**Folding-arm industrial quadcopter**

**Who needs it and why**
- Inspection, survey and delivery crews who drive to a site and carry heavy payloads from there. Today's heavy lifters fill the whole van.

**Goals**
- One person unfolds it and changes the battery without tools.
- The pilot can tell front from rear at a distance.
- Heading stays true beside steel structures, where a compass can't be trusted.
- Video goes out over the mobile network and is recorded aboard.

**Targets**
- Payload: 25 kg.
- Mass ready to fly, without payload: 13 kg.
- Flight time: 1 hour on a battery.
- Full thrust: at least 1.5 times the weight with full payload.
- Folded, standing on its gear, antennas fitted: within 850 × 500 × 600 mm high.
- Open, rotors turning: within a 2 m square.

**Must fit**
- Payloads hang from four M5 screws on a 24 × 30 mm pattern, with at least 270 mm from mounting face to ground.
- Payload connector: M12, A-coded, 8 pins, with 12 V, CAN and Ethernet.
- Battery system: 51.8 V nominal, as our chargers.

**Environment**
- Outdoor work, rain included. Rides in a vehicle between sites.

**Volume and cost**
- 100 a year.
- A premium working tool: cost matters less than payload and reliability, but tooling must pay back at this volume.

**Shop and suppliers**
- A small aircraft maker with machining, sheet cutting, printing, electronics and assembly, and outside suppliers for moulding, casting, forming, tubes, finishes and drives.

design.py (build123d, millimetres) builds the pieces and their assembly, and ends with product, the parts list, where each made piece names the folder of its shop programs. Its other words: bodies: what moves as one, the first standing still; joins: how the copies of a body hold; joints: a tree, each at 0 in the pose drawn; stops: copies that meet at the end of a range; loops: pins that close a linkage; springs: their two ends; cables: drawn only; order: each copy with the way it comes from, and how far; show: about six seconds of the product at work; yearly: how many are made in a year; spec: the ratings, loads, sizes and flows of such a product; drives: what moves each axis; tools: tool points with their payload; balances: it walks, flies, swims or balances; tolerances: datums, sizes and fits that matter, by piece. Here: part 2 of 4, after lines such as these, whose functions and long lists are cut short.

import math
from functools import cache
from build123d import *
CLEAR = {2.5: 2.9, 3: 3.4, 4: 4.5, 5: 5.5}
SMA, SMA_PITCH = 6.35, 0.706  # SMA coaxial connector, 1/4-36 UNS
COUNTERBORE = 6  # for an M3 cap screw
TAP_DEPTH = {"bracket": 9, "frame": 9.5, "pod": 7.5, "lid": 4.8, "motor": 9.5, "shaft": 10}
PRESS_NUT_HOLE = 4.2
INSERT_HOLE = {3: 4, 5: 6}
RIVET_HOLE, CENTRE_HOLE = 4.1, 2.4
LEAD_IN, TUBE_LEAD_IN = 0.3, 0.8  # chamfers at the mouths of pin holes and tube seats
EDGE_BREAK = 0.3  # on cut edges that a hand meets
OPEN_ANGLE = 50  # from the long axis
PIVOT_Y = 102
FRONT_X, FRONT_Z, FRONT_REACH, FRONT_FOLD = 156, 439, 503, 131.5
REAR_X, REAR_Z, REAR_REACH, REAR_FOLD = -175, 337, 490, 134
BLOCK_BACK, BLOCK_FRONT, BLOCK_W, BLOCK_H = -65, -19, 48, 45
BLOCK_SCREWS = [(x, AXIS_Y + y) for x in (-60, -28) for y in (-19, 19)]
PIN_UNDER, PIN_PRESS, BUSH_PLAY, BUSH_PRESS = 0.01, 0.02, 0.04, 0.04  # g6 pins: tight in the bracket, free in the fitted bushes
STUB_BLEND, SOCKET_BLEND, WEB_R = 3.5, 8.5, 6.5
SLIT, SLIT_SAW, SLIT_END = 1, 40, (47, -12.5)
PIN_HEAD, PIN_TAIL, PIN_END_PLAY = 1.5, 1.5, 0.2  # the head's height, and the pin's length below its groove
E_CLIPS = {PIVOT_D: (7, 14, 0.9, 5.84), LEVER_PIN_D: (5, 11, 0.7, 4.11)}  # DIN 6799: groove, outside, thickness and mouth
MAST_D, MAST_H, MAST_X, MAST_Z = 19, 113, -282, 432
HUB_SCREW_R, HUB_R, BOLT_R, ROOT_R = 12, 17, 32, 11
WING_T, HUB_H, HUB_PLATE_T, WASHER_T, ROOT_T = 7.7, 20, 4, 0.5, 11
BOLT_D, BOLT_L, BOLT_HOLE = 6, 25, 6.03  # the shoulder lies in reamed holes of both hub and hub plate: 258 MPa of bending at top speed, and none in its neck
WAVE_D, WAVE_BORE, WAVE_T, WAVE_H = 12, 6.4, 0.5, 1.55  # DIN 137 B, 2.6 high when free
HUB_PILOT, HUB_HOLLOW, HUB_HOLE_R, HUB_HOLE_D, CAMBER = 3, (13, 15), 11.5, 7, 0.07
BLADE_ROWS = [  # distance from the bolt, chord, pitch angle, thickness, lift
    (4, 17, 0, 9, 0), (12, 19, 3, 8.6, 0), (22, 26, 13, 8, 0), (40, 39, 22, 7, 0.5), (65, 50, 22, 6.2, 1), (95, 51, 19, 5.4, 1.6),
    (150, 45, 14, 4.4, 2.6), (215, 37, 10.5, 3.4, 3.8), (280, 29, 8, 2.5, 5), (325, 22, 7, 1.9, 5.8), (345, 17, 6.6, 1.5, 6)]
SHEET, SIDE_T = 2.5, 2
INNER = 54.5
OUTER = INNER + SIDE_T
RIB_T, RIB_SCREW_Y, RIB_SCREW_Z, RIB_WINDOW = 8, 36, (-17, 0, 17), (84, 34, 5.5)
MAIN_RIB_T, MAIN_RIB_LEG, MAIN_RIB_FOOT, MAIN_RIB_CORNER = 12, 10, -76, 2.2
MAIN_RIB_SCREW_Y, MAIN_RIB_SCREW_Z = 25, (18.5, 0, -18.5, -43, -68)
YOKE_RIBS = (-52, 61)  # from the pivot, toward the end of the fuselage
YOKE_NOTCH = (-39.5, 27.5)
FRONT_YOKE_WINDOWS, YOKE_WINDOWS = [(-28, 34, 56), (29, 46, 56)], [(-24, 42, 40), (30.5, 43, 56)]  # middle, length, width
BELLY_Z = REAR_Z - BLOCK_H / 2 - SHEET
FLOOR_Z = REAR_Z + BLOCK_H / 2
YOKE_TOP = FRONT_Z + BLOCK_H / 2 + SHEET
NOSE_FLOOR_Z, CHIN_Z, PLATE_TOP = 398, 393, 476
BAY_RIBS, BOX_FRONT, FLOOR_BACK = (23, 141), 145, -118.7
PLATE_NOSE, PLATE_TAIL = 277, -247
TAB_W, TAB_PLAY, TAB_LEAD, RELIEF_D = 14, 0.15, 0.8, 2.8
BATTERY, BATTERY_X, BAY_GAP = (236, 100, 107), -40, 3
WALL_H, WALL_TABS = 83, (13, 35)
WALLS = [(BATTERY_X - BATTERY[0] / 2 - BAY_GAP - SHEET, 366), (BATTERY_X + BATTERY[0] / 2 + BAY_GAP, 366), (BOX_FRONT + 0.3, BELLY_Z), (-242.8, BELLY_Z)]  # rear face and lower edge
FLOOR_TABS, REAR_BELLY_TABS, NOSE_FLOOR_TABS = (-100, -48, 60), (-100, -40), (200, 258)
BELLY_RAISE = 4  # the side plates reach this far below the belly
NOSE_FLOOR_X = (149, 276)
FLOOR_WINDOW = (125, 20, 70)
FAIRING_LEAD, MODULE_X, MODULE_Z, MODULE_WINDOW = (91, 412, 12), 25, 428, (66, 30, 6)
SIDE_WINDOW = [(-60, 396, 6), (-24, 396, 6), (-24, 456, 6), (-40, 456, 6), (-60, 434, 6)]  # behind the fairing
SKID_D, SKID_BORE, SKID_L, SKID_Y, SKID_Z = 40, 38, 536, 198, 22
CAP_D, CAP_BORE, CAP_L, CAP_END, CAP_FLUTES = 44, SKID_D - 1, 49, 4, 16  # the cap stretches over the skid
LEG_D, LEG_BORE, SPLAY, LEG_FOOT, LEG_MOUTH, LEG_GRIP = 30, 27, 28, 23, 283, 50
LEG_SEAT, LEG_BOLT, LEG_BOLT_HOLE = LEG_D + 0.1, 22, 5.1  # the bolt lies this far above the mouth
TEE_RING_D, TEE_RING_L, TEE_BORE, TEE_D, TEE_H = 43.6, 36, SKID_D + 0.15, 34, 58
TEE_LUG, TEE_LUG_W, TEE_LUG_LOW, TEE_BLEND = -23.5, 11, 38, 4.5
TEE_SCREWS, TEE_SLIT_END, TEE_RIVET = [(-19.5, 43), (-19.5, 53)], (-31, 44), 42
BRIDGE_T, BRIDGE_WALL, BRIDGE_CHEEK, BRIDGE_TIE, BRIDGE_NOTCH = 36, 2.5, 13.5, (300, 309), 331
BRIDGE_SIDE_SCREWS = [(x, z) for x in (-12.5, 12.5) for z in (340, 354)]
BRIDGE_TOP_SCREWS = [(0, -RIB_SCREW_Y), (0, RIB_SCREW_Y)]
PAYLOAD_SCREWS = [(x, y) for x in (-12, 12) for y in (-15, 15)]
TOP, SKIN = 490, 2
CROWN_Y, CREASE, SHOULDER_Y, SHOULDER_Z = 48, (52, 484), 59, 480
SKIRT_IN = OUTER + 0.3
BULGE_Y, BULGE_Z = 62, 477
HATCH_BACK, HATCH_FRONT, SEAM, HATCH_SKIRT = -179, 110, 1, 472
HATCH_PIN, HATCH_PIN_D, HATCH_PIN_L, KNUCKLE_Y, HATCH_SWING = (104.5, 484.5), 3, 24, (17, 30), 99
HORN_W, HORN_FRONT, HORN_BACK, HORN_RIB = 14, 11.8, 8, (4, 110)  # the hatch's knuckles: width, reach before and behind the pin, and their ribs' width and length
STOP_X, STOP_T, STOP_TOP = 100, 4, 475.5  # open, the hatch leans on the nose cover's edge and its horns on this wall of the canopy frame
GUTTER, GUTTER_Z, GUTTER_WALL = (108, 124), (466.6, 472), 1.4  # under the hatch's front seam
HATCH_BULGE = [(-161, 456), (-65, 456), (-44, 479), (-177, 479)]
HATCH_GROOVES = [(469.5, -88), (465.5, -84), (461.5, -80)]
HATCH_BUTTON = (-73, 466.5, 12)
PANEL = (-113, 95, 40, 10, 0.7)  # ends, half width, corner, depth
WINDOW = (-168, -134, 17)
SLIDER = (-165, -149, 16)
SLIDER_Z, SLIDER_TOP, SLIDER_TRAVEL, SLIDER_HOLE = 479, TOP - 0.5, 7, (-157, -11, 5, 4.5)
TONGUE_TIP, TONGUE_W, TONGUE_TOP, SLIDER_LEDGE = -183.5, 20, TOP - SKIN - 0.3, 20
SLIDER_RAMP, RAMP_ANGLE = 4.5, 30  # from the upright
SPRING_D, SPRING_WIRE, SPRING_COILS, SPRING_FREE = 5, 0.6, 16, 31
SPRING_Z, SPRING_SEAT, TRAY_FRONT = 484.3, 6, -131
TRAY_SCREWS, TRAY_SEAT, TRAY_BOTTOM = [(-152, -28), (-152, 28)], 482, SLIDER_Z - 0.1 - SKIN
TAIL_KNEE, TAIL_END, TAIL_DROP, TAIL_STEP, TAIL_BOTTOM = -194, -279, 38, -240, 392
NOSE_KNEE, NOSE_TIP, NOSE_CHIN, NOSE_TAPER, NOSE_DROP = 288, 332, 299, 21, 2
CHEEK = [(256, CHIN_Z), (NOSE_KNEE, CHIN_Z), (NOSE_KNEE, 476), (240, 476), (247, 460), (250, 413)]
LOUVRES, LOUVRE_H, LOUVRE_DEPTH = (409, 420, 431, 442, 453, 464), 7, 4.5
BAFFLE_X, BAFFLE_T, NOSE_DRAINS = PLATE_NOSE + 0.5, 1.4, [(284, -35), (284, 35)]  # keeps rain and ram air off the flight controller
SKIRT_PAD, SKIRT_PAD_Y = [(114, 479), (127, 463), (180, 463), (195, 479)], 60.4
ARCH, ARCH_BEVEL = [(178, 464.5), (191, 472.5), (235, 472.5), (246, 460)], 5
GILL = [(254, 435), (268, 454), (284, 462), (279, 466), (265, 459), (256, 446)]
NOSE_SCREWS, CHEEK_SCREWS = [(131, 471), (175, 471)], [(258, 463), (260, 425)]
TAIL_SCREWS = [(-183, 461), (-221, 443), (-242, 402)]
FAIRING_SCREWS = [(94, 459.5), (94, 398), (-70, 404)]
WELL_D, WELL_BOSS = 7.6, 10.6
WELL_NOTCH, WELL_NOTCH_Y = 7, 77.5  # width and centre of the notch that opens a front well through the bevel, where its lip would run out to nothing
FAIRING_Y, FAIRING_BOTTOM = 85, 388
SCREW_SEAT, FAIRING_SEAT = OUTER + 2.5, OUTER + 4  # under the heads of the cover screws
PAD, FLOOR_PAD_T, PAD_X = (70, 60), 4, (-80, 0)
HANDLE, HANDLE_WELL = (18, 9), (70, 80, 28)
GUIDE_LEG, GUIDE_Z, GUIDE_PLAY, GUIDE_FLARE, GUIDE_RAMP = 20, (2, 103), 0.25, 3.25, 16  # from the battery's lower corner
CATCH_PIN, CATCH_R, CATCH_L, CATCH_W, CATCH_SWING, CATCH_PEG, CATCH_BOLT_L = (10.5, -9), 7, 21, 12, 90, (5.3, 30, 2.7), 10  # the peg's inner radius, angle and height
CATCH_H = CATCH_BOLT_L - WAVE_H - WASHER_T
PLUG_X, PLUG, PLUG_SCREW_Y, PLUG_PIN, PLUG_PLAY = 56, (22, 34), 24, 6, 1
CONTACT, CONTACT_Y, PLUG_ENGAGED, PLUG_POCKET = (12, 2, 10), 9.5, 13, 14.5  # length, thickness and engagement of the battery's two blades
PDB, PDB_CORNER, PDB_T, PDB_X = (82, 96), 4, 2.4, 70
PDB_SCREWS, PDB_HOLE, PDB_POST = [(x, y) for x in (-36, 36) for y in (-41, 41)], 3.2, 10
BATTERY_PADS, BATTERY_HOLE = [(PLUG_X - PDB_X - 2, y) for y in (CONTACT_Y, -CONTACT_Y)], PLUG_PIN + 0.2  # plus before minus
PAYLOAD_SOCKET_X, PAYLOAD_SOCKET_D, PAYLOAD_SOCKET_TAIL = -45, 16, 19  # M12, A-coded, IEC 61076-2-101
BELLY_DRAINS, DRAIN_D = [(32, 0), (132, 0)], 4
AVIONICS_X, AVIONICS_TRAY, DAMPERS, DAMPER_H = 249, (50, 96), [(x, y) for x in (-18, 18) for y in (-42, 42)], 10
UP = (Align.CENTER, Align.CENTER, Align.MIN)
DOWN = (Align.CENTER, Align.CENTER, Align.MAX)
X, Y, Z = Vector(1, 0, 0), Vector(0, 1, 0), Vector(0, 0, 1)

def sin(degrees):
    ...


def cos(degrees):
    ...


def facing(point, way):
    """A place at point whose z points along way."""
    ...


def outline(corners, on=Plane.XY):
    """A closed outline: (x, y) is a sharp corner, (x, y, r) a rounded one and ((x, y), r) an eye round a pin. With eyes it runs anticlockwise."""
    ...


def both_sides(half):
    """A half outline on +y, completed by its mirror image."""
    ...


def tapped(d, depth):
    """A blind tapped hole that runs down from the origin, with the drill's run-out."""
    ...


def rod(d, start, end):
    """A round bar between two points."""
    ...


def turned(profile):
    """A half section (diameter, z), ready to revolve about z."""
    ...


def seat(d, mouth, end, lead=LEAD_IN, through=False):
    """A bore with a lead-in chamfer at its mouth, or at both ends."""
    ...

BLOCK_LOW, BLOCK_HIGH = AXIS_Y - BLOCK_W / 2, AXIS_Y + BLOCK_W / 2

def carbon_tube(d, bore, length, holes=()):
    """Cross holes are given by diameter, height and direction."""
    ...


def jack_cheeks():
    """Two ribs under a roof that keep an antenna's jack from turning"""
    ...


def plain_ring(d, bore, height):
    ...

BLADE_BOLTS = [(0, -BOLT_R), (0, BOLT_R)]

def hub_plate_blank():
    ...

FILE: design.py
def make_hub_plate():
    with BuildPart() as plate:
        add(hub_plate_blank())
        add([seat(BOLT_HOLE, (x, y, HUB_PLATE_T), (x, y, 0)) for x, y in BLADE_BOLTS], mode=Mode.SUBTRACT)
    return plate.part


def aerofoil(x, chord, pitch, thick, lift, hand):
    """A cambered section with its leading edge toward +y, or -y for the other hand."""
    camber = CAMBER * min(1, x / 65) * chord

    def point(u, side):
        half = 5 * thick * (0.2969 * math.sqrt(u) - 0.126 * u - 0.3516 * u**2 + 0.2843 * u**3 - 0.1036 * u**4) + 0.2 * u
        ahead, up = (0.42 - u) * chord, 4 * camber * u * (1 - u) - camber / 2 + side * half
        return Vector(x, hand * (ahead * cos(pitch) - up * sin(pitch)), lift + ahead * sin(pitch) + up * cos(pitch))

    stations = (1, 0.75, 0.5, 0.28, 0.12, 0.03)
    points = [point(u, 1) for u in stations] + [point(0, 0)] + [point(u, -1) for u in stations[::-1]]
    return Face(Wire([Edge.make_spline(points, parameters=list(range(len(points)))), Edge.make_line(points[-1], points[0])]))


def blade(hand):
    with BuildPart() as part:
        loft([aerofoil(*row, hand) for row in BLADE_ROWS])
        Cylinder(ROOT_R, ROOT_T)
        Hole((BOLT_D + 0.1) / 2)
    return part.part


def make_ccw_blade():
    return blade(1)


def make_cw_blade():
    return blade(-1)


def make_blade_washer():
    return plain_ring(2 * ROOT_R - 2, BOLT_D + 0.1, WASHER_T)


# ---------------------------------------------------------------- frame

MAIN_RIB_X = FRONT_X + YOKE_RIBS[0]
MAIN_RIB_SCREWS = [(MAIN_RIB_X, FRONT_Z + dz) for dz in MAIN_RIB_SCREW_Z]
RIBS = [(FRONT_X + YOKE_RIBS[1], FRONT_Z)] + [(REAR_X - x, REAR_Z) for x in YOKE_RIBS] + [(x, REAR_Z) for x in BAY_RIBS]
RIB_SIDE_SCREWS = [(x, z + dz) for x, z in RIBS for dz in RIB_SCREW_Z]
PRESS_NUTS = CHEEK_SCREWS + TAIL_SCREWS + FAIRING_SCREWS
BAY_SCREWS = [(x, y) for x in BAY_RIBS for y in (-RIB_SCREW_Y, RIB_SCREW_Y)]
YOKE_RIB_SCREWS = [(x, y) for x in YOKE_RIBS for y in (-RIB_SCREW_Y, RIB_SCREW_Y)]
INNER_RIB_SCREWS = [(YOKE_RIBS[0], -MAIN_RIB_SCREW_Y), (YOKE_RIBS[0], MAIN_RIB_SCREW_Y)]
LEVEL_SLOTS = [(x, FLOOR_Z) for x in FLOOR_TABS] + [(x, BELLY_Z) for x in REAR_BELLY_TABS] + [(x, NOSE_FLOOR_Z) for x in NOSE_FLOOR_TABS]
UPRIGHT_SLOTS = [(x, z + up) for x, z in WALLS for up in WALL_TABS]
PLUG_SCREWS = [(PLUG_X, -PLUG_SCREW_Y), (PLUG_X, PLUG_SCREW_Y)]
POSTS = [(PDB_X + x, y) for x, y in PDB_SCREWS]


def on_yoke(x, y):
    """Where a point of the hinge bracket lies on the yoke plate's +y side."""
    return x * cos(OPEN_ANGLE) + y * sin(OPEN_ANGLE), PIVOT_Y + x * sin(OPEN_ANGLE) - y * cos(OPEN_ANGLE)


def wedge_x(y, offset=0):
    """Where the bracket's back flank, moved out by offset, crosses y; from the pivot."""
    return (y - PIVOT_Y) / math.tan(math.radians(OPEN_ANGLE)) + (BLOCK_LOW - offset) / sin(OPEN_ANGLE)


YOKE_BLOCK_SCREWS = both_sides([on_yoke(*p) for p in BLOCK_SCREWS])


def side_plate_blank():
    front, rear = [FRONT_X + x for x in YOKE_NOTCH], [REAR_X - x for x in YOKE_NOTCH]
    keel, notch_floor, notch_roof, bridge = BELLY_Z - BELLY_RAISE, FRONT_Z - BLOCK_H / 2 - SHEET - 3, FLOOR_Z + SHEET + 3, BRIDGE_T / 2 + 0.5
    edge = [(PLATE_TAIL, keel, 3), (rear[1], keel), (rear[1], notch_roof, 3), (rear[0], notch_roof, 3), (rear[0], keel), (-bridge, keel), (-bridge, BRIDGE_NOTCH + 2, 1.6), (bridge, BRIDGE_NOTCH + 2, 1.6), (bridge, keel),
            (BOX_FRONT + 7, keel, 3), (BOX_FRONT + 7, CHIN_Z, 6), (PLATE_NOSE, CHIN_Z, 3), (PLATE_NOSE, PLATE_TOP, 3), (front[1], PLATE_TOP), (front[1], notch_floor, 3), (front[0], notch_floor, 3), (front[0], PLATE_TOP),
            (HATCH_BACK + 2, PLATE_TOP), (TAIL_KNEE, PLATE_TOP - 4), (PLATE_TAIL, PLATE_TOP - 29, 3)]
    with BuildPart() as plate:
        with BuildSketch():
            add(outline(edge))
            add(outline(SIDE_WINDOW), mode=Mode.SUBTRACT)
            with Locations((MODULE_X, MODULE_Z)):
                RectangleRounded(*MODULE_WINDOW, mode=Mode.SUBTRACT)
            with Locations(*[(x, z + SHEET / 2) for x, z in LEVEL_SLOTS]):
                SlotCenterToCenter(TAB_W, SHEET + TAB_PLAY, mode=Mode.SUBTRACT)
            with Locations(*[(x + SHEET / 2, z) for x, z in UPRIGHT_SLOTS]):
                SlotCenterToCenter(TAB_W, SHEET + TAB_PLAY, rotation=90, mode=Mode.SUBTRACT)
        extrude(amount=SIDE_T)
        for places, d in ((RIB_SIDE_SCREWS, CLEAR[3]), (MAIN_RIB_SCREWS, CLEAR[4]), (BRIDGE_SIDE_SCREWS, CLEAR[5]), (PRESS_NUTS, PRESS_NUT_HOLE), ([FAIRING_LEAD[:2]], FAIRING_LEAD[2])):
            with Locations(*places):
                Hole(d / 2)
    return plate.part


def make_side_plate():
    with BuildPart() as plate:
        add(side_plate_blank())
        chamfer([edge for face in plate.faces().filter_by(Plane.XY) for edge in face.outer_wire().edges()], EDGE_BREAK)
    return plate.part


def deck(back, front, tabs, holes=(), windows=()):
    """A plate between the side plates. Its tabs are bonded in their slots; each has a lead-in, and a relief at its root."""
    half, tip = TAB_W / 2, OUTER - 0.1
    with BuildPart() as plate:
        with BuildSketch():
            with Locations(((back + front) / 2, 0)):
                Rectangle(front - back, 2 * INNER - 0.1)
            for x in tabs:
                add(outline(both_sides([(x + half, tip - TAB_LEAD), (x + half - TAB_LEAD, tip), (x - half + TAB_LEAD, tip), (x - half, tip - TAB_LEAD)])))
                with Locations((x, 0)):
                    with GridLocations(TAB_W + RELIEF_D, 2 * INNER, 2, 2):
                        SlotCenterToCenter(1, RELIEF_D, rotation=90, mode=Mode.SUBTRACT)
            for x, length, width in windows:
                with Locations((x, 0)):
                    RectangleRounded(length, width, 3, mode=Mode.SUBTRACT)
        extrude(amount=SHEET)
        for places, d in holes:
            with Locations(*places):
                Hole(d / 2)
    return plate.part


def make_battery_floor():
    return deck(FLOOR_BACK, BOX_FRONT, FLOOR_TABS, [(BRIDGE_TOP_SCREWS + BAY_SCREWS, CLEAR[4]), (PLUG_SCREWS + POSTS, CLEAR[3])], [FLOOR_WINDOW, (PLUG_X, PLUG[0] + 3, PLUG[1] + 3)])


def make_front_belly():
    """A cover without tabs. With it off, a straight driver reaches every terminal and screw of the distribution board."""
    return deck(BRIDGE_T / 2 + 0.3, BOX_FRONT, (), [(BAY_SCREWS, CLEAR[4]), (BELLY_DRAINS, DRAIN_D)])


def make_rear_belly():
    return deck(FLOOR_BACK, -BRIDGE_T / 2 - 0.3, REAR_BELLY_TABS, [([(PAYLOAD_SOCKET_X, 0)], PAYLOAD_SOCKET_D + 0.2)])


def make_nose_floor():
    return deck(*NOSE_FLOOR_X, NOSE_FLOOR_TABS, [([(AVIONICS_X + x, y) for x, y in DAMPERS], CLEAR[3])])


def make_cross_wall():
    return deck(0, WALL_H, WALL_TABS)


def make_avionics_tray():
    with BuildPart() as tray:
        with BuildSketch():
            RectangleRounded(*AVIONICS_TRAY, 6)
        extrude(amount=SHEET)
        with Locations(*DAMPERS):
            Hole(CLEAR[3] / 2)
    return tray.part


def make_rib():
    with BuildPart() as rib:
        with BuildSketch():
            Rectangle(2 * INNER, BLOCK_H)
            length, height, corner = RIB_WINDOW
            add(outline(both_sides([(length / 2, 8, corner), (RIB_SCREW_Y - 6, 8, 2), (RIB_SCREW_Y - 12, height / 2, corner), (12 - RIB_SCREW_Y, height / 2, corner), (6 - RIB_SCREW_Y, 8, 2), (-length / 2, 8, corner)])), mode=Mode.SUBTRACT)
        extrude(amount=RIB_T / 2, both=True)
        with Locations(*[facing((s * INNER, z, 0), X * s) for s in (1, -1) for z in RIB_SCREW_Z]):
            add(tapped(3, TAP_DEPTH["frame"]), mode=Mode.SUBTRACT)
        with Locations(*[facing((y, s * BLOCK_H / 2, 0), Y * s) for s in (1, -1) for y in (-RIB_SCREW_Y, RIB_SCREW_Y)]):
            add(tapped(4, TAP_DEPTH["bracket"]), mode=Mode.SUBTRACT)
    return rib.part


def make_main_rib():
    """A portal that hands the front arms' lift to the side plates: 56 N m at each end, on five M4 screws over 86.5 mm, 550 N at most on one."""
    top, inside = BLOCK_H / 2, INNER - MAIN_RIB_LEG
    side = [(inside, -top, MAIN_RIB_CORNER), (inside, MAIN_RIB_FOOT), (INNER, MAIN_RIB_FOOT), (INNER, top)]
    length, height, corner = RIB_WINDOW
    with BuildPart() as rib:
        with BuildSketch():
            add(outline(side + [(-c[0], *c[1:]) for c in side[::-1]]))
            RectangleRounded(length, 20, corner, mode=Mode.SUBTRACT)
            RectangleRounded(2 * MAIN_RIB_SCREW_Y - 12, height, corner, mode=Mode.SUBTRACT)
        extrude(amount=MAIN_RIB_T / 2, both=True)
        for z in MAIN_RIB_SCREW_Z:
            with Locations(*[facing((s * INNER, z, 0), X * s) for s in (1, -1)]):
                add(tapped(4, TAP_DEPTH["frame"] if z > -top else MAIN_RIB_LEG), mode=Mode.SUBTRACT)
        with Locations(*[facing((e * y, s * top, 0), Y * s) for s in (1, -1) for e in (1, -1) for y in (MAIN_RIB_SCREW_Y, RIB_SCREW_Y)]):
            add(tapped(4, TAP_DEPTH["bracket"]), mode=Mode.SUBTRACT)
    return rib.part


YOKE_EDGE = INNER - 0.2


def yoke_plate(back, windows, screws):
    """Back gives the corners at the end that lies toward the battery."""
    nose = [(YOKE_RIBS[1] + RIB_T / 2, YOKE_EDGE, 2), (on_yoke(BLOCK_FRONT, BLOCK_HIGH)[0], YOKE_EDGE, 1)]
    ear = [(*on_yoke(BLOCK_FRONT, BLOCK_HIGH - 1.5), 1), (*on_yoke(BLOCK_FRONT, BLOCK_LOW), 2), (wedge_x(YOKE_EDGE), YOKE_EDGE, 1.5)]
    with BuildPart() as plate:
        with BuildSketch():
            add(outline(both_sides(nose + ear + back)))
            for x, length, width in windows:
                with Locations((x, 0)):
                    RectangleRounded(length, width, 6, mode=Mode.SUBTRACT)
        extrude(amount=SHEET)
        with Locations(*YOKE_BLOCK_SCREWS, *screws):
            Hole(CLEAR[4] / 2)
    return plate.part


def make_yoke_plate():
    return yoke_plate([(YOKE_RIBS[0] - RIB_T / 2, YOKE_EDGE, 2)], YOKE_WINDOWS, YOKE_RIB_SCREWS)


def make_front_yoke_plate():
    """Its tongue lies between the main rib's legs, on four M4 screws: 590 N each at full thrust."""
    step, tongue = YOKE_RIBS[0] + MAIN_RIB_T / 2 + 2, INNER - MAIN_RIB_LEG - MAIN_RIB_CORNER - 0.1
    return yoke_plate([(step, YOKE_EDGE, 1.5), (step, tongue, 2), (YOKE_RIBS[0] - MAIN_RIB_T / 2 - 1, tongue, 2)], FRONT_YOKE_WINDOWS, YOKE_RIB_SCREWS + INNER_RIB_SCREWS)


# ---------------------------------------------------------------- landing gear


def on_leg(along, out=0):
    """(y, z) of a point so far up the +y leg from its skid, and so far outside its axis."""
    return SKID_Y - along * sin(SPLAY) + out * cos(SPLAY), SKID_Z + along * cos(SPLAY) + out * sin(SPLAY)


def make_leg_bridge():
    """Drawn in the cross-section of the fuselage: x across, y up."""
    half, lean = LEG_D / 2 + BRIDGE_WALL, math.tan(math.radians(SPLAY))
    outer, inner = on_leg(LEG_MOUTH, half), on_leg(LEG_MOUTH, -half)
    side = [(inner[0] - (BRIDGE_TIE[0] - inner[1]) * lean, BRIDGE_TIE[0], WEB_R), (*inner, 1), (*outer, 1), (INNER, outer[1] + (outer[0] - INNER) / lean, WEB_R), (INNER, FLOOR_Z)]
    roof, heel = FLOOR_Z - 3.5, on_leg(LEG_MOUTH + LEG_GRIP + 3, -half)[0]
    window = [(heel - 1, BRIDGE_TIE[1], 5.5), (INNER - BRIDGE_CHEEK, BRIDGE_NOTCH - 8, 5.5), (INNER - BRIDGE_CHEEK, roof - 9, 5.5), (RIB_SCREW_Y - 6, roof - 9, 2), (RIB_SCREW_Y - 12, roof, 5.5)]
    with BuildPart() as bridge:
        with BuildSketch():
            for points, mode in ((side, Mode.ADD), (window, Mode.SUBTRACT)):
                add(outline(points + [(-c[0], *c[1:]) for c in points[::-1]]), mode=mode)
        extrude(amount=BRIDGE_T / 2, both=True)
        for s in (1, -1):
            mouth, floor, bolt = (Vector(s * y, z) for y, z in (on_leg(LEG_MOUTH), on_leg(LEG_MOUTH + LEG_GRIP), on_leg(LEG_MOUTH + LEG_BOLT)))
            add(seat(LEG_SEAT, mouth, floor, TUBE_LEAD_IN), mode=Mode.SUBTRACT)
            add(rod(LEG_BOLT_HOLE, bolt - Z * BRIDGE_T, bolt + Z * BRIDGE_T), mode=Mode.SUBTRACT)
        with Locations(*[facing((s * INNER, z, x), X * s) for s in (1, -1) for x, z in BRIDGE_SIDE_SCREWS]):
            add(tapped(5, TAP_DEPTH["frame"]), mode=Mode.SUBTRACT)
        with Locations(*[facing((y, FLOOR_Z, x), Y) for x, y in BRIDGE_TOP_SCREWS]):
            add(tapped(4, TAP_DEPTH["frame"]), mode=Mode.SUBTRACT)
        for x, y in PAYLOAD_SCREWS:
            add(rod(5, (y, BRIDGE_TIE[0], x), (y, BRIDGE_TIE[1] + 4, x)), mode=Mode.SUBTRACT)
    return bridge.part


def make_leg_tube():
    return carbon_tube(LEG_D, LEG_BORE, LEG_MOUTH + LEG_GRIP - LEG_FOOT, [(LEG_BOLT_HOLE, LEG_MOUTH + LEG_BOLT - LEG_FOOT, X), (RIVET_HOLE, TEE_RIVET - LEG_FOOT, Y)])


def make_skid_tube():
    return carbon_tube(SKID_D, SKID_BORE, SKID_L)


def make_skid_tee():
    # Milled, with square shoulders where the stem meets the ring and a square-ended lug
    end, shoulder = TEE_RING_L / 2, TEE_RING_D / 2
    with BuildPart() as tee:
        with BuildSketch(Plane.YZ) as front:
            Circle(TEE_RING_D / 2)
            Rectangle(TEE_D + 1, TEE_H, align=(Align.CENTER, Align.MIN))
            fillet([v for v in front.vertices() if 1 < v.Y < shoulder], 2 * TEE_BLEND)
        extrude(amount=end, both=True)
        with Locations((0, 0, shoulder)):
            Box(2 * TEE_D, 2 * TEE_D, TEE_H, align=UP, mode=Mode.SUBTRACT)
        with BuildSketch(Plane.XY.offset(shoulder)) as stem:
            Circle(TEE_D / 2)
            Rectangle(-TEE_LUG, TEE_LUG_W, align=(Align.MAX, Align.CENTER))
            fillet([v for v in stem.vertices() if TEE_LUG + 1 < v.X < -1], TEE_BLEND)
            fillet(stem.vertices().group_by(Axis.X)[0], 1)
        extrude(amount=TEE_H - shoulder)
        with Locations((-end, 0, TEE_LUG_LOW)):
            Box(TEE_D, TEE_D, TEE_H, align=(Align.MAX, Align.CENTER, Align.MAX), mode=Mode.SUBTRACT)
        add(seat(TEE_BORE, X * -end, X * end, TUBE_LEAD_IN / 2, through=True), mode=Mode.SUBTRACT)
        add(seat(LEG_SEAT, Z * TEE_H, Z * LEG_FOOT, TUBE_LEAD_IN / 2), mode=Mode.SUBTRACT)
        with BuildSketch(Plane.XZ):
            SlotCenterPoint((TEE_SLIT_END[0], TEE_H), TEE_SLIT_END, SLIT_SAW)
        extrude(amount=SLIT / 2, both=True, mode=Mode.SUBTRACT)
        add(rod(RIVET_HOLE, (0, -TEE_D, TEE_RIVET), (0, TEE_D, TEE_RIVET)), mode=Mode.SUBTRACT)
        for x, z in TEE_SCREWS:
            for d, start in ((3, TEE_LUG_W), (CLEAR[3], 0), (COUNTERBORE, -TEE_LUG_W / 2)):
                add(rod(d, (x, start, z), (x, -TEE_D / 2, z)), mode=Mode.SUBTRACT)
    return tee.part


def make_skid_cap():
    with BuildPart() as cap:
        revolve(turned([(0, 0), (CAP_D - 9, 0), (CAP_D, CAP_END + 1), (CAP_D, CAP_L), (CAP_BORE + 1.2, CAP_L), (CAP_BORE, CAP_L - 1), (CAP_BORE, CAP_END), (0, CAP_END)]), Axis.Z)
        with PolarLocations(CAP_D / 2 + 0.7, CAP_FLUTES, start_angle=180 / CAP_FLUTES):
            Cylinder(1.3, CAP_L, align=UP, mode=Mode.SUBTRACT)
    return cap.part


# ---------------------------------------------------------------- covers, drawn in place


def canopy(x, bottom, inside=False, drop=0, bulge=False, narrow=0):
    """The faceted section that all three top covers share, or the room in it."""
    if inside:
        half = [(SKIRT_IN, bottom - 1), (SKIRT_IN, SHOULDER_Z - 1.2), (CREASE[0] - 1.4, CREASE[1] - 1.6), (CROWN_Y - 1, TOP - SKIN)]
    else:
        half = [(BULGE_Y, bottom), (BULGE_Y, BULGE_Z + 1.3), CREASE, (CROWN_Y, TOP)] if bulge else [(SHOULDER_Y, bottom), (SHOULDER_Y, SHOULDER_Z), CREASE, (CROWN_Y, TOP)]
    half = half[:1] + [(y, z - drop) for y, z in half[1:]]
    return outline([(y - narrow, z) for y, z in half] + [(narrow - y, z) for y, z in half[::-1]], Plane.YZ.offset(x))


def flank(corners, y=0):
    """An outline in the side view, at y."""
    return outline(corners, Plane.XZ.offset(-y))


def facet(a, b, c, inset, inward):
    """The plane through three points, moved in by inset; its normal points away from inward."""
    normal = (Vector(b) - Vector(a)).cross(Vector(c) - Vector(a)).normalized()
    normal *= -1 if normal.dot(Vector(inward) - Vector(a)) > 0 else 1
    return Plane(origin=Vector(a) - normal * inset, z_dir=normal)


def mirrored(point):
    return point[0], -point[1], point[2]


def screw_seats(places, floor=SCREW_SEAT, head=7):
    """Clearance holes with counterbores in both flanks."""
    return [rod(d, (x, s * start, z), (x, s * 100, z)) for x, z in places for s in (1, -1) for d, start in ((CLEAR[3], INNER), (head, floor))]


HATCH_SEAM = [(HATCH_FRONT, TOP + 5), (HATCH_FRONT, CREASE[1]), (HATCH_FRONT - 10, SHOULDER_Z), (HATCH_FRONT - 18, HATCH_SKIRT)]


def make_hatch():
    back, front, half, corner, depth = PANEL
    pin_x, pin_z = HATCH_PIN
    roof, (rib_w, rib_l) = TOP - SKIN, HORN_RIB
    heel, toe = ((pin_x + x, pin_z + (STOP_X - pin_x - x * cos(HATCH_SWING)) / sin(HATCH_SWING)) for x in (-HORN_BACK, HORN_FRONT))  # the horn's sole stands upright when the hatch is open
    horn = [heel, toe, (toe[0], roof - 2, 1), (HATCH_FRONT, roof), (heel[0], roof)]
    rib = [heel, (heel[0], roof), (heel[0] - rib_l, roof), (heel[0] - rib_l / 4, heel[1])]
    with BuildPart() as hatch:
        extrude(canopy(HATCH_BACK, 450), HATCH_FRONT - HATCH_BACK, dir=X)
        loft([canopy(HATCH_BULGE[3][0] + 3, 450), canopy(HATCH_BULGE[3][0] + 9, 450, bulge=True), canopy(HATCH_BULGE[2][0] - 3, 450, bulge=True), canopy(HATCH_BULGE[2][0] + 1, 450)], ruled=True)
        extrude(canopy(HATCH_BACK, 450, inside=True), HATCH_FRONT - HATCH_BACK, dir=X, mode=Mode.SUBTRACT)
        side = [(HATCH_BACK, TOP + 5), (HATCH_BACK, CREASE[1]), (HATCH_BACK + 5, SHOULDER_Z - 2), *HATCH_BULGE[:2], (HATCH_BULGE[2][0] - 6, HATCH_SKIRT), *HATCH_SEAM[::-1]]
        extrude(flank(side), 70, both=True, mode=Mode.INTERSECT)
        for s in (1, -1):
            with Locations((-45, s * (INNER + 1.5), PLATE_TOP)):
                Box(230, 3, 4, align=UP)  # the ledge that rests on the side plate
            for profile, width in ((horn, HORN_W), (rib, rib_w)):
                extrude(flank(profile, s * (KNUCKLE_Y[1] + 0.5)), width, dir=Y * s)
            for z, end in HATCH_GROOVES:
                with Locations(((end + HATCH_BULGE[0][0]) / 2, s * BULGE_Y, z)):
                    Box(end - HATCH_BULGE[0][0], 2, 1.6, mode=Mode.SUBTRACT)
            x, z, d = HATCH_BUTTON
            add(rod(d + 2, (x, s * (BULGE_Y - 1), z), (x, s * (BULGE_Y + 1), z)), mode=Mode.SUBTRACT)
            add(rod(d - 0.5, (x, s * (BULGE_Y - 1), z), (x, s * (BULGE_Y - 0.3), z)))
        add(rod(HATCH_PIN_D + 0.3, (pin_x, -70, pin_z), (pin_x, 70, pin_z)), mode=Mode.SUBTRACT)
        panel = both_sides([(front, half - corner), (front - corner, half), (back + corner, half), (back, half - corner)])
        extrude(outline(panel, Plane.XY.offset(TOP)), depth, dir=-Z, mode=Mode.SUBTRACT)
        with BuildSketch(Plane.XY.offset(TOP)):
            with Locations(((WINDOW[0] + WINDOW[1]) / 2, 0)):
                RectangleRounded(WINDOW[1] - WINDOW[0], 2 * WINDOW[2], 2)
        extrude(amount=-SKIN, mode=Mode.SUBTRACT)
        with Locations(*[(x, y, TRAY_SEAT) for x, y in TRAY_SCREWS]):
            Cylinder(4, TOP - SKIN - TRAY_SEAT, align=UP)
            Cylinder(INSERT_HOLE[3] / 2, 5.5, align=UP, mode=Mode.SUBTRACT)
    return hatch.part

def nose_form(inside):
    wall, low = SKIN * inside, CHIN_Z + 1.5 * SKIN * inside
    with BuildPart() as form:
        knee = canopy(NOSE_KNEE - wall / 2, low, inside)
        extrude(knee, NOSE_KNEE - HATCH_FRONT + 25 + wall, dir=-X)
        loft([knee, canopy(NOSE_TIP + 2 - wall / 2, low, inside, NOSE_DROP, narrow=NOSE_TAPER)], ruled=True)
        if not inside:
            for s in (1, -1):
                crest = [(min(x, NOSE_KNEE - 5), min(z, 473)) for x, z in CHEEK]
                loft([flank(CHEEK, s * (SHOULDER_Y - 0.5)), flank(crest, s * BULGE_Y)], ruled=True)
                loft([flank(SKIRT_PAD, s * (SHOULDER_Y - 0.5)), flank([(min(max(x, 120), 189), min(z, 476)) for x, z in SKIRT_PAD], s * SKIRT_PAD_Y)], ruled=True)
        tip = (NOSE_TIP, CROWN_Y, TOP - NOSE_DROP)
        split(bisect_by=facet(tip, mirrored(tip), (NOSE_CHIN, 0, CHIN_Z), wall, (250, 0, 440)), keep=Keep.BOTTOM)
    return form.part


def make_nose_cover():
    pin_x, pin_z = HATCH_PIN
    with BuildPart() as cover:
        add(nose_form(False))
        add(nose_form(True), mode=Mode.SUBTRACT)
        seam = [(x + SEAM, z - SEAM / 2) for x, z in HATCH_SEAM]
        skirt = [(117, HATCH_SKIRT - 0.5), (128, YOKE_TOP + 0.5), *ARCH, (249, 413), (255.5, CHIN_Z - 1), (340, CHIN_Z - 1), (340, TOP + 5)]
        extrude(flank(seam + skirt), 70, both=True, mode=Mode.INTERSECT)
        with Locations((BAFFLE_X, 0, CHIN_Z)):
            Box(60, 2 * SKIRT_IN, 10, align=(Align.MAX, Align.CENTER, Align.CENTER), mode=Mode.SUBTRACT)
        swing = [(pin_x, BULGE_Y), (pin_x + 6.1, BULGE_Y), (pin_x + 6.1, CROWN_Y + 4.3), (pin_x + 8.1, CROWN_Y + 1)]
        revolve(outline(both_sides(swing), Plane.XY.offset(pin_z)), Axis((pin_x, 0, pin_z), Y), mode=Mode.SUBTRACT)  # room for the hatch to swing
        for z in LOUVRES:
            face = NOSE_CHIN + (NOSE_TIP - NOSE_CHIN) * (z - CHIN_Z) / (TOP - NOSE_DROP - CHIN_Z)
            with Locations((face - LOUVRE_DEPTH, 0, z)):
                Box(20, 2 * BULGE_Y, LOUVRE_H, align=(Align.MIN, Align.CENTER, Align.CENTER), mode=Mode.SUBTRACT)
        bevel = [ARCH[0], *[(x, z + ARCH_BEVEL) for x, z in ARCH[1:3]], ARCH[3]]
        for s in (1, -1):
            extrude(flank(GILL, s * 45), 20, dir=Y * s, mode=Mode.SUBTRACT)
            loft([flank(ARCH, s * (SKIRT_IN + 1)), flank(bevel, s * SHOULDER_Y), flank(bevel, s * (BULGE_Y + 1))], ruled=True, mode=Mode.SUBTRACT)
        extrude(canopy(BAFFLE_X, CHIN_Z + 1.5 * SKIN, inside=True), BAFFLE_T, dir=X)
        add([rod(DRAIN_D, (x, y, CHIN_Z), (x, y, CHIN_Z + SKIN)) for x, y in NOSE_DRAINS], mode=Mode.SUBTRACT)
        add(screw_seats(CHEEK_SCREWS, head=9) + screw_seats(NOSE_SCREWS), mode=Mode.SUBTRACT)
    return cover.part


def tail_form(inside):
    wall, middle = SKIN * inside, (-220, 0, 430)
    slope = TAIL_DROP / (TAIL_KNEE - TAIL_END)
    step = (TAIL_KNEE - TAIL_STEP) * slope
    rows = [(HATCH_BACK + 10 + wall, 0), (TAIL_KNEE, 0), (TAIL_STEP + wall, step - wall * slope), (TAIL_STEP - 1.5 + wall, step - 0.4), (TAIL_END - 2, TAIL_DROP)]
    corner, shoulder, foot = (TAIL_END, CROWN_Y, TOP - TAIL_DROP), (-268, BULGE_Y, 439), (-264, BULGE_Y - 4, TAIL_BOTTOM)
    with BuildPart() as form:
        loft([canopy(x, TAIL_BOTTOM + 1.5 * wall, inside, drop, True) for x, drop in (rows[:2] + rows[-1:] if inside else rows)], ruled=True)
        for corners in ((corner, shoulder, foot), tuple(map(mirrored, (corner, shoulder, foot))), (corner, mirrored(corner), (-268, 0, TAIL_BOTTOM))):
            split(bisect_by=facet(*corners, wall, middle), keep=Keep.BOTTOM)
        notch = both_sides([(MAST_X + 11.5 + wall, 10 + wall), (TAIL_END - 5, 30 + 2 * wall)])
        extrude(outline(notch, Plane.XY.offset(MAST_Z - wall)), 50, dir=Z, mode=Mode.SUBTRACT)
    return form.part


def make_tail_cover():
    with BuildPart() as cover:
        add(tail_form(False))
        with Locations((MAST_X, 0, MAST_Z)):
            Cylinder(MAST_D / 2 + 1, 18, align=DOWN)  # the radio antenna's bracket
            Box(12, MAST_D + 2, 18, align=(Align.MIN, Align.CENTER, Align.MAX))
        add(tail_form(True), mode=Mode.SUBTRACT)
        with Locations((MAST_X, 0, MAST_Z - SKIN)):
            Cylinder(MAST_D / 2 - 1, 14.2, align=DOWN, mode=Mode.SUBTRACT)
            Box(15, MAST_D - 2, 14.2, align=(Align.MIN, Align.CENTER, Align.MAX), mode=Mode.SUBTRACT)
            Cylinder(SMA / 2 + 0.2, SKIN, align=UP, mode=Mode.SUBTRACT)
            add(jack_cheeks())
        with Locations((TONGUE_TIP - 4, 0, TOP - SKIN / 2)):
            Box(SKIN, 2 * CROWN_Y, 7, align=DOWN)  # stiffens the roof where the latch catches
        seam = HATCH_BACK - SEAM / 2
        side = [(seam, TOP + 5), (-300, TOP + 5), (-300, TAIL_BOTTOM - 1), (-235, TAIL_BOTTOM - 1), (-240, 415), (-231, 430), (-176, 458.5), (-173, 467), (seam + 4, SHOULDER_Z - 3), (seam, CREASE[1] - 0.5)]
        extrude(flank(side), 70, both=True, mode=Mode.INTERSECT)
        with Locations((PLATE_TAIL - 0.5, 0, TAIL_BOTTOM)):
            Box(30, 2 * SKIRT_IN, 10, align=(Align.MIN, Align.CENTER, Align.CENTER), mode=Mode.SUBTRACT)
        add(screw_seats(TAIL_SCREWS), mode=Mode.SUBTRACT)
    return cover.part


def fairing(side):
    def section(y, rear, top, low, wall):
        front, slant = FRONT_X + wedge_x(y, 0.8) - 1.3 * wall, (top - 5 - low - 8) * 0.94
        points = [(rear + 2.4 * wall, low + 8 + wall / 2), (rear + 8 + wall, low + wall), (front, low + wall), (front, top - wall), (rear + slant + 9 + wall / 2, top - wall), (rear + slant + wall, top - 5 - wall / 2)]
        return flank(points, side * y)

    with BuildPart() as shell:
        for wall, mode in ((0, Mode.ADD), (SKIN, Mode.SUBTRACT)):
            rows = [(OUTER, -104, 466.7, FAIRING_BOTTOM), (70, -98, 466, FAIRING_BOTTOM + 2), (FAIRING_Y - wall, -82, 460.5 + wall / 3, FAIRING_BOTTOM + 10 - wall / 2)]
            loft([section(*row, wall) for row in rows], ruled=True, mode=mode)
            if not wall:
                form = shell.part
        for x, z in FAIRING_SCREWS:
            add(rod(WELL_BOSS, (x, side * OUTER, z), (x, side * FAIRING_Y, z)) & form)
        add(screw_seats(FAIRING_SCREWS, FAIRING_SEAT, WELL_D), mode=Mode.SUBTRACT)
        for (x, z), way in zip(FAIRING_SCREWS, (Z, -Z)):
            with BuildSketch(Plane.XY.offset(z)):
                SlotCenterPoint((x, side * FAIRING_Y), (x, side * WELL_NOTCH_Y), WELL_NOTCH)
            extrude(amount=WELL_BOSS, dir=way, mode=Mode.SUBTRACT)
    return shell.part


def make_right_fairing():
    return fairing(-1)


def make_left_fairing():
    with BuildPart() as shell:
        add(mirror(make_right_fairing(), Plane.XZ, mode=Mode.PRIVATE))
    return shell.part


CANOPY_BAR_H, SLEEVE_D = 5.5, 6


def make_canopy_frame():
    # Carries the hatch's hinge, the nose cover's rear screws and the gutter
    pin_x, pin_z = HATCH_PIN
    back, front = (FRONT_X + x for x in YOKE_RIBS)
    with BuildPart() as frame:
        with Locations((back, 0, YOKE_TOP), (front, 0, YOKE_TOP)):
            Box(RIB_T + 2, 2 * INNER - 1, CANOPY_BAR_H, align=UP)
        for s in (1, -1):
            with Locations(((back + front) / 2 + 2, s * (INNER - 4), YOKE_TOP + 3)):
                Box(front - back + 2, 7, 8.5, align=UP)
            with Locations((FRONT_X + sum(YOKE_NOTCH) / 2, s * (OUTER - 3), YOKE_TOP + 3)):
                Box(YOKE_NOTCH[1] - YOKE_NOTCH[0] - 1, 6.6, 8.5, align=UP)
            wall = [(STOP_X - STOP_T, KNUCKLE_Y[0]), (STOP_X, KNUCKLE_Y[0]), (STOP_X, INNER - 7.5, 2), (back + 5, INNER - 7.5), (back + 5, INNER - 0.5), (STOP_X - STOP_T, INNER - 0.5)]
            extrude(outline([(x, s * y, *r) for x, y, *r in wall], Plane.XY.offset(YOKE_TOP)), STOP_TOP - YOKE_TOP, dir=Z)
            knuckle = [(STOP_X - STOP_T, YOKE_TOP + 1), (back + 1, YOKE_TOP + 1), (pin_x + 1.5, pin_z - 6, 4), (HATCH_PIN, 3)]
            extrude(flank(knuckle, s * KNUCKLE_Y[0]), KNUCKLE_Y[1] - KNUCKLE_Y[0], dir=Y * s)
            for x, z in NOSE_SCREWS:
                add(rod(INSERT_HOLE[3], (x, s * SKIRT_IN, z), (x, s * (SKIRT_IN - 7.5), z)), mode=Mode.SUBTRACT)
        with Locations((sum(GUTTER) / 2, 0, GUTTER_Z[0])):
            Box(GUTTER[1] - GUTTER[0], 2 * INNER - 14, GUTTER_Z[1] - GUTTER_Z[0], align=UP)
        with Locations((sum(GUTTER) / 2, 0, GUTTER_Z[0] + GUTTER_WALL)):
            Box(GUTTER[1] - GUTTER[0] - 2 * GUTTER_WALL, 2 * INNER - 14, GUTTER_Z[1] - GUTTER_Z[0], align=UP, mode=Mode.SUBTRACT)
            with Locations((3, 0, 0)):
                Box(5, 2 * BULGE_Y, 2.5, align=UP, mode=Mode.SUBTRACT)  # drains into the notches of the side plates
        add([seat(HATCH_PIN_D, (pin_x, s * KNUCKLE_Y[1], pin_z), (pin_x, s * KNUCKLE_Y[0], pin_z)) for s in (1, -1)], mode=Mode.SUBTRACT)  # through, so that a punch drives the pins out
        with Locations(*[(FRONT_X + x, y, YOKE_TOP) for x, y in INNER_RIB_SCREWS]):
            Box(RIB_T + 2, 8.6, 2.7, align=UP, mode=Mode.SUBTRACT)
        for x, y in YOKE_RIB_SCREWS:
            add(rod(SLEEVE_D + 0.3, (FRONT_X + x, y, YOKE_TOP), (FRONT_X + x, y, YOKE_TOP + CANOPY_BAR_H)), mode=Mode.SUBTRACT)
    return frame.part


def make_canopy_sleeve():
    # The yoke's screws clamp through it, not through the nylon
    with BuildPart() as sleeve:
        Cylinder(SLEEVE_D / 2, CANOPY_BAR_H, align=UP)
        Hole(CLEAR[4] / 2)
    return sleeve.part


def make_latch_slider():
    """Its tongue and its two ledges run under the hatch's roof; the pad between them stands in the window."""
    back, front, half = SLIDER
    with BuildPart() as slider:
        plan = both_sides([(front, SLIDER_LEDGE, 1), (back, SLIDER_LEDGE, 1), (back, TONGUE_W / 2, 2.2), (TONGUE_TIP, TONGUE_W / 2)])
        extrude(outline(plan, Plane.XY.offset(SLIDER_Z)), TONGUE_TOP - SLIDER_Z, dir=Z)
        extrude(outline(both_sides([(front, half, 1), (back, half, 1)]), Plane.XY.offset(TONGUE_TOP)), SLIDER_TOP - TONGUE_TOP, dir=Z)
        ramp = [(TONGUE_TIP, SLIDER_Z), (TONGUE_TIP + SLIDER_RAMP, SLIDER_Z), (TONGUE_TIP, SLIDER_Z + SLIDER_RAMP * cos(RAMP_ANGLE) / sin(RAMP_ANGLE))]
        extrude(flank(ramp), half, both=True, mode=Mode.SUBTRACT)  # lead-in, so that the hatch can be pushed shut
        add(rod(SPRING_D + 0.5, (front, 0, SPRING_Z), (front - SPRING_SEAT, 0, SPRING_Z)), mode=Mode.SUBTRACT)
        with Locations((*SLIDER_HOLE[:2], SLIDER_TOP)):
            Hole(SLIDER_HOLE[2] / 2, SLIDER_HOLE[3])
    return slider.part


def pointed_pin(d, length):
    with BuildPart() as pin:
        revolve(turned([(0, 0), (d, 0), (d, length - d), (d / 2, length), (0, length)]), Axis.Z)
    return pin.part


def make_latch_tray():
    back, front, half = *SLIDER[:2], SLIDER_LEDGE
    roof, floor, pin = TOP - SKIN, TRAY_BOTTOM + SKIN, SPRING_D - 2 * SPRING_WIRE - 0.6
    with BuildPart() as tray:
        with Locations(((back - 8 + TRAY_FRONT + 2) / 2, 0, floor - SKIN)):
            Box(TRAY_FRONT + 2 - back + 8, 2 * half + 6.6, roof - floor + SKIN, align=UP)
        with Locations((TRAY_SCREWS[0][0], 0, floor - SKIN)):
            Box(10, 2 * TRAY_SCREWS[1][1] + 9, TRAY_SEAT - floor + SKIN, align=UP)
        stop = front + SLIDER_TRAVEL
        room = both_sides([(TRAY_FRONT - 3, half - 3), (stop, half - 3), (stop, half + 0.3), (back, half + 0.3), (back, TONGUE_W / 2 + 2.4), (back - 2.4, TONGUE_W / 2 + 0.3), (TONGUE_TIP, TONGUE_W / 2 + 0.3)])
        extrude(outline(room, Plane.XY.offset(floor)), 10, dir=Z, mode=Mode.SUBTRACT)
        add(rod(SPRING_D + 0.6, (stop, 0, SPRING_Z), (TRAY_FRONT, 0, SPRING_Z)), mode=Mode.SUBTRACT)
        with Locations(facing((TRAY_FRONT, 0, SPRING_Z), -X)):
            add(pointed_pin(pin, TRAY_FRONT - stop + 3))  # guides the spring
        for x, y in TRAY_SCREWS:
            add(rod(CLEAR[3], (x, y, floor - SKIN), (x, y, TRAY_SEAT)), mode=Mode.SUBTRACT)
    return tray.part


SPRING_L = TRAY_FRONT - SLIDER[1] + SPRING_SEAT


def make_latch_spring():
    with BuildPart() as spring:
        Cylinder(SPRING_D / 2, SPRING_L, align=UP)
        Hole(SPRING_D / 2 - SPRING_WIRE)
    return spring.part


def make_floor_pad():
    with BuildPart() as pad:
        with BuildSketch():
            RectangleRounded(*PAD, 6)
        extrude(amount=FLOOR_PAD_T)
    return pad.part


# ---------------------------------------------------------------- electrics


def make_battery():
    """The socket in its underside floats by 1 mm each way, so the guides and not the plug hold it in place."""
    length, width, height = BATTERY
    with BuildPart() as battery:
        with BuildSketch():
            RectangleRounded(length, width, 8)
        extrude(amount=height)
        chamfer(battery.edges().filter_by(Plane.XY), 2)
        with Locations((PLUG_X - BATTERY_X, 0)):
            Box(PLUG[0] + 2 * PLUG_PLAY, PLUG[1] + 2 * PLUG_PLAY, PLUG_POCKET, align=UP, mode=Mode.SUBTRACT)
            with Locations(*[(0, y, PLUG_POCKET) for y in (CONTACT_Y, -CONTACT_Y)]):
                Box(*CONTACT[:2], CONTACT[2] + PLUG_POCKET - PLUG_ENGAGED, align=DOWN)
        with Locations((0, 0, height)):
            Box(*HANDLE_WELL, align=DOWN, mode=Mode.SUBTRACT)
            Box(HANDLE[0], HANDLE_WELL[1], HANDLE[1], align=DOWN)  # the handle, over the centre of mass
        with Locations((-75, 0, height)):
            Hole(7, 1)  # power button
    return battery.part


def corner_guide(hand, post):
    """Leads a corner of the battery onto the plug, and hands its loads to side plate and cross wall. The origin lies at that corner."""
    (foot, top), side, over = GUIDE_Z, INNER - BATTERY[1] / 2, WALL_H + 0.3

    def corner(z, x, y):
        return outline([(x, hand * y), (-GUIDE_LEG, hand * y), (-GUIDE_LEG, -hand * GUIDE_LEG), (x, -hand * GUIDE_LEG)], Plane.XY.offset(z))

    with BuildPart() as guide:
        extrude(corner(foot, BAY_GAP, side), over - foot, dir=Z)
        extrude(corner(over, BAY_GAP + SHEET, side), top - over, dir=Z)
        if post:
            with Locations((*CATCH_PIN, top)):
                Box(2 * CATCH_R, 2 * CATCH_R, top - over, align=DOWN)
                Cylinder(INSERT_HOLE[5] / 2, 11, align=DOWN, mode=Mode.SUBTRACT)
                add(catch_sector(CATCH_PEG[0], -CATCH_PEG[1] / 2, CATCH_PEG[1], CATCH_PEG[2]))
        loft([corner(z, gap, gap) for z, gap in ((foot, GUIDE_PLAY), (top - GUIDE_RAMP, GUIDE_PLAY), (top, GUIDE_PLAY + GUIDE_FLARE))], ruled=True, mode=Mode.SUBTRACT)
    return guide.part


def catch_sector(inner, start, angle, height, outer=CATCH_R):
    with BuildPart() as sector:
        revolve(outline([(inner, 0), (outer, 0), (outer, height), (inner, height)], Plane.XZ.rotated((0, 0, start))), Axis.Z, angle)
    return sector.part


def make_battery_guide():
    return corner_guide(-1, False)


def make_catch_post():
    return corner_guide(1, True)


def make_battery_catch():
    """A turn button. A wave washer presses it onto post and battery; the post's peg stops it shut and open."""
    under, half = BATTERY[2] - GUIDE_Z[1], CATCH_W / 2
    inner, angle, height = CATCH_PEG
    with BuildPart() as catch:
        Cylinder(CATCH_R, CATCH_H, align=UP)
        finger = [(half - 2, under), (half, under + 1), (half, CATCH_H), (-half, CATCH_H), (-half, under + 1), (2 - half, under)]
        extrude(outline(finger, Plane.YZ), CATCH_L, dir=-X)
        with Locations((-CATCH_L, 0, CATCH_H)):
            Box(CATCH_L - CATCH_R, 3, 6, align=(Align.MIN, Align.CENTER, Align.MIN))  # thumb rib
        Hole(BOLT_D / 2 + 0.15)
        add(catch_sector(inner - 0.3, -angle / 2 - CATCH_SWING, angle + CATCH_SWING, height + 0.3, CATCH_R + 1), mode=Mode.SUBTRACT)
    return catch.part


def make_battery_plug():
    """Its flange closes the floor's opening. Its sprung contacts grip the battery's blades, and their pins are soldered into the distribution board."""
    with BuildPart() as plug:
        Box(PLUG[0] + 8, 2 * PLUG_SCREW_Y + 9, 5, align=DOWN)
        with Locations((0, 0, -PDB_POST)):
            Box(*PLUG, PDB_POST + SHEET + FLOOR_PAD_T + PLUG_ENGAGED, align=UP)
        chamfer(plug.edges().group_by(Axis.Z)[-1], 1.5)
        with Locations(*[(0, y, SHEET + FLOOR_PAD_T + PLUG_ENGAGED) for y in (CONTACT_Y, -CONTACT_Y)]):
            Box(CONTACT[0] + 2 * PLUG_PLAY, CONTACT[1], CONTACT[2] + 1.5, align=DOWN, mode=Mode.SUBTRACT)
            Box(CONTACT[0] + 2 * PLUG_PLAY, CONTACT[1] + PLUG_PLAY, CONTACT[2] / 2, align=DOWN, mode=Mode.SUBTRACT)
        with Locations(*[(PDB_X + x - PLUG_X, y, -PDB_POST) for x, y in BATTERY_PADS]):
            Cylinder(PLUG_PIN / 2, PDB_T + 1.5, align=DOWN)
        with Locations((0, -PLUG_SCREW_Y), (0, PLUG_SCREW_Y)):
            Hole(3 / 2)
    return plug.part


def make_distribution_board():
    with BuildPart() as board:
        with BuildSketch():
            RectangleRounded(*PDB, PDB_CORNER)
        extrude(amount=PDB_T)
        with Locations(*PDB_SCREWS):
            Hole(PDB_HOLE / 2)
        with Locations(*BATTERY_PADS):
            Hole(BATTERY_HOLE / 2)
    return board.part


def make_payload_socket():
    with BuildPart() as socket:
        revolve(turned([(0, 3.5), (8.4, 3.5), (8.4, -5), (12, -5), (12, 4), (19.2, 4), (20, 3.6), (20, 0), (PAYLOAD_SOCKET_D, 0), (PAYLOAD_SOCKET_D, -15), (7, -15), (7, -PAYLOAD_SOCKET_TAIL), (0, -PAYLOAD_SOCKET_TAIL)]), Axis.Z)
        with Locations((0, 0, 3.5)):
            with PolarLocations(2.75, 7):
                Hole(0.5, 8)
            Hole(0.5, 8)
    return socket.part


def panel_nut(d, flats, height):
    with BuildPart() as nut:
        with BuildSketch():
            RegularPolygon(flats / 2, 6, major_radius=False)
        extrude(amount=height)
        Hole(d / 2)
    return nut.part


def make_socket_nut():
    return panel_nut(PAYLOAD_SOCKET_D, 19, 3)


def module(length, width, height, fins=0):
    """A cased unit with a row of keyed sockets in each end."""
    with BuildPart() as case:
        with BuildSketch():
            RectangleRounded(length, width, 3)
        extrude(amount=height)
        chamfer(case.edges().group_by(Axis.Z)[-1], 1)
        with Locations((0, 0, height / 2)):
            with GridLocations(length, 11, 2, int(width // 14)):
                Box(6, 8.5, 4, mode=Mode.SUBTRACT)
        if fins:
            with Locations((0, 0, height)):
                with GridLocations(0, 5, 1, fins):
                    Box(length - 12, 2.5, 4, mode=Mode.SUBTRACT)
    return case.part


def make_flight_controller():
    return module(48, 72, 28)


def make_satellite_receiver():
    return module(52, 44, 11)


def make_control_radio():
    return module(44, 74, 16, 13)


def make_video_module():
    return module(84, 46, 18, 7)


def make_recorder():
    return module(84, 46, 12)


def make_regulator():
    return module(62, 36, 14, 5)


def make_damper():
    with BuildPart() as damper:
        revolve(turned([(3, 0), (9, 0), (9, 2), (7.5, DAMPER_H / 2), (9, DAMPER_H - 2), (9, DAMPER_H), (3, DAMPER_H), (3, DAMPER_H - 4), (0, DAMPER_H - 4), (0, 4), (3, 4)]), Axis.Z)
    return damper.part


# ---------------------------------------------------------------- standard parts


def cap_screw(d, length):
    head, key = {2.5: (4.5, 2), 3: (5.5, 2.5), 4: (7, 3), 5: (8.5, 4)}[d]
    with BuildPart() as screw:
        revolve(turned([(0, d), (head - d / 6, d), (head, 0.9 * d), (head, 0), (d, 0), (d, 0.4 - length), (d - 0.8, -length), (0, -length)]), Axis.Z)
        with BuildSketch(Plane.XY.offset(d)):
            RegularPolygon(key / 2, 6, major_radius=False)
        extrude(amount=-0.55 * d, mode=Mode.SUBTRACT)
    return screw.part


def button_screw(d, length):
    head, high, key = {3: (5.7, 1.65, 2), 4: (7.6, 2.2, 2.5), 5: (9.5, 2.75, 3)}[d]
    with BuildPart() as screw:
        revolve(turned([(0, high), (0.8 * d, high), (0.9 * head, 0.4 * high), (head, 0.15 * high), (head, 0), (d, 0), (d, 0.4 - length), (d - 0.8, -length), (0, -length)]), Axis.Z)
        with BuildSketch(Plane.XY.offset(high)):
            RegularPolygon(key / 2, 6, major_radius=False)
        extrude(amount=-0.6 * high, mode=Mode.SUBTRACT)
    return screw.part


def shoulder_screw(length):
    """ISO 7379, 6 mm, M5. The origin lies at the shoulder's end."""
    with BuildPart() as screw:
        revolve(turned([(0, length + 4.5), (9.2, length + 4.5), (10, length + 4.1), (10, length), (BOLT_D, length), (BOLT_D, 0), (3.86, 0), (3.86, -2.4), (5, -2.4), (5, -9), (4, -9.5), (0, -9.5)]), Axis.Z)
        with BuildSketch(Plane.XY.offset(length + 4.5)):
            RegularPolygon(1.5, 6, major_radius=False)
        extrude(amount=-2.4, mode=Mode.SUBTRACT)
    return screw.part


def make_lock_nut():
    """ISO 7040, M5."""
    with BuildPart() as nut:
        with BuildSketch():
            RegularPolygon(8 / 2, 6, major_radius=False)
        extrude(amount=4.7)
        Cylinder(3.7, 6.2, align=UP)
        Hole(5 / 2)
    return nut.part


def make_wave_washer():
    """Three waves, at its working height."""
    wave = (WAVE_H - WAVE_T) / 2
    rims = [Edge.make_spline([(d / 2 * cos(a), d / 2 * sin(a), wave + wave * cos(3 * a)) for a in range(0, 360, 10)], periodic=True) for d in (WAVE_BORE, WAVE_D)]
    with BuildPart() as washer:
        extrude(Face.make_surface_from_curves(*rims), WAVE_T, dir=Z)
    return washer.part


def blind_rivet(stack):
    """ISO 15983, 4 mm, as set in a stack of that thickness."""
    back = -stack - 0.1
    with BuildPart() as rivet:
        revolve(turned([(0, 0.5), (2.45, 0.5), (2.45, 1.7), (5.4, 1.4), (8.4, 0.6), (8.4, 0), (4, 0), (4, back), (5.8, back - 1.2), (5.8, back - 2), (4.3, back - 4), (3, back - 5.6), (0, back - 5.6)]), Axis.Z)
    return rivet.part


def hinge_pin(d, above, below):
    """A ground pin with a low head and a groove for an E-clip. The origin lies in the middle of the hinge."""
    groove, _, thick, _ = E_CLIPS[d]
    shank, top, land = d - PIN_UNDER, above + PIN_HEAD, -below - thick - 0.05
    head = [(0, top - CENTRE_HOLE / 2), (CENTRE_HOLE, top), (d + 1.4, top), (d + 2, top - 0.3), (d + 2, above), (shank, above)]
    tail = [(shank, -below), (groove, -below), (groove, land), (shank, land), (shank, land - PIN_TAIL + 0.5), (d - 1, land - PIN_TAIL), (0, land - PIN_TAIL)]
    with BuildPart() as pin:
        revolve(turned(head + tail), Axis.Z)
    return pin.part


def e_clip(d):
    """For a pin of that diameter, with its mouth toward +x."""
    groove, outside, thick, mouth = E_CLIPS[d]
    with BuildPart() as clip:
        with BuildSketch():
            Circle(outside / 2)
            Circle(groove / 2, mode=Mode.SUBTRACT)
            Rectangle(outside, mouth, align=(Align.MIN, Align.CENTER), mode=Mode.SUBTRACT)
        extrude(amount=thick)
    return clip.part


def make_hatch_pin():
    """ISO 8752."""
    with BuildPart() as pin:
        Cylinder(HATCH_PIN_D / 2, HATCH_PIN_L, align=UP)
        chamfer(pin.edges().filter_by(GeomType.CIRCLE), 0.3)
        Hole(HATCH_PIN_D / 2 - 0.6)
        Box(0.36, HATCH_PIN_D, HATCH_PIN_L, align=(Align.CENTER, Align.MAX, Align.MIN), mode=Mode.SUBTRACT)
    return pin.part


def make_press_nut():
    with BuildPart() as nut:
        revolve(turned([(3, 1.5), (6.3, 1.5), (6.3, 0), (PRESS_NUT_HOLE, 0), (PRESS_NUT_HOLE, -0.9), (3, -0.9)]), Axis.Z)
    return nut.part


def melt_insert(d, length):
    with BuildPart() as insert:
        Cylinder(INSERT_HOLE[d] / 2, length, align=DOWN)
        Hole(d / 2)
    return insert.part


def make_standoff():
    with BuildPart() as standoff:
        with BuildSketch():
            RegularPolygon(5.5 / 2, 6, major_radius=False, rotation=30)
        extrude(amount=PDB_POST)
        Hole(3 / 2)
    return standoff.part
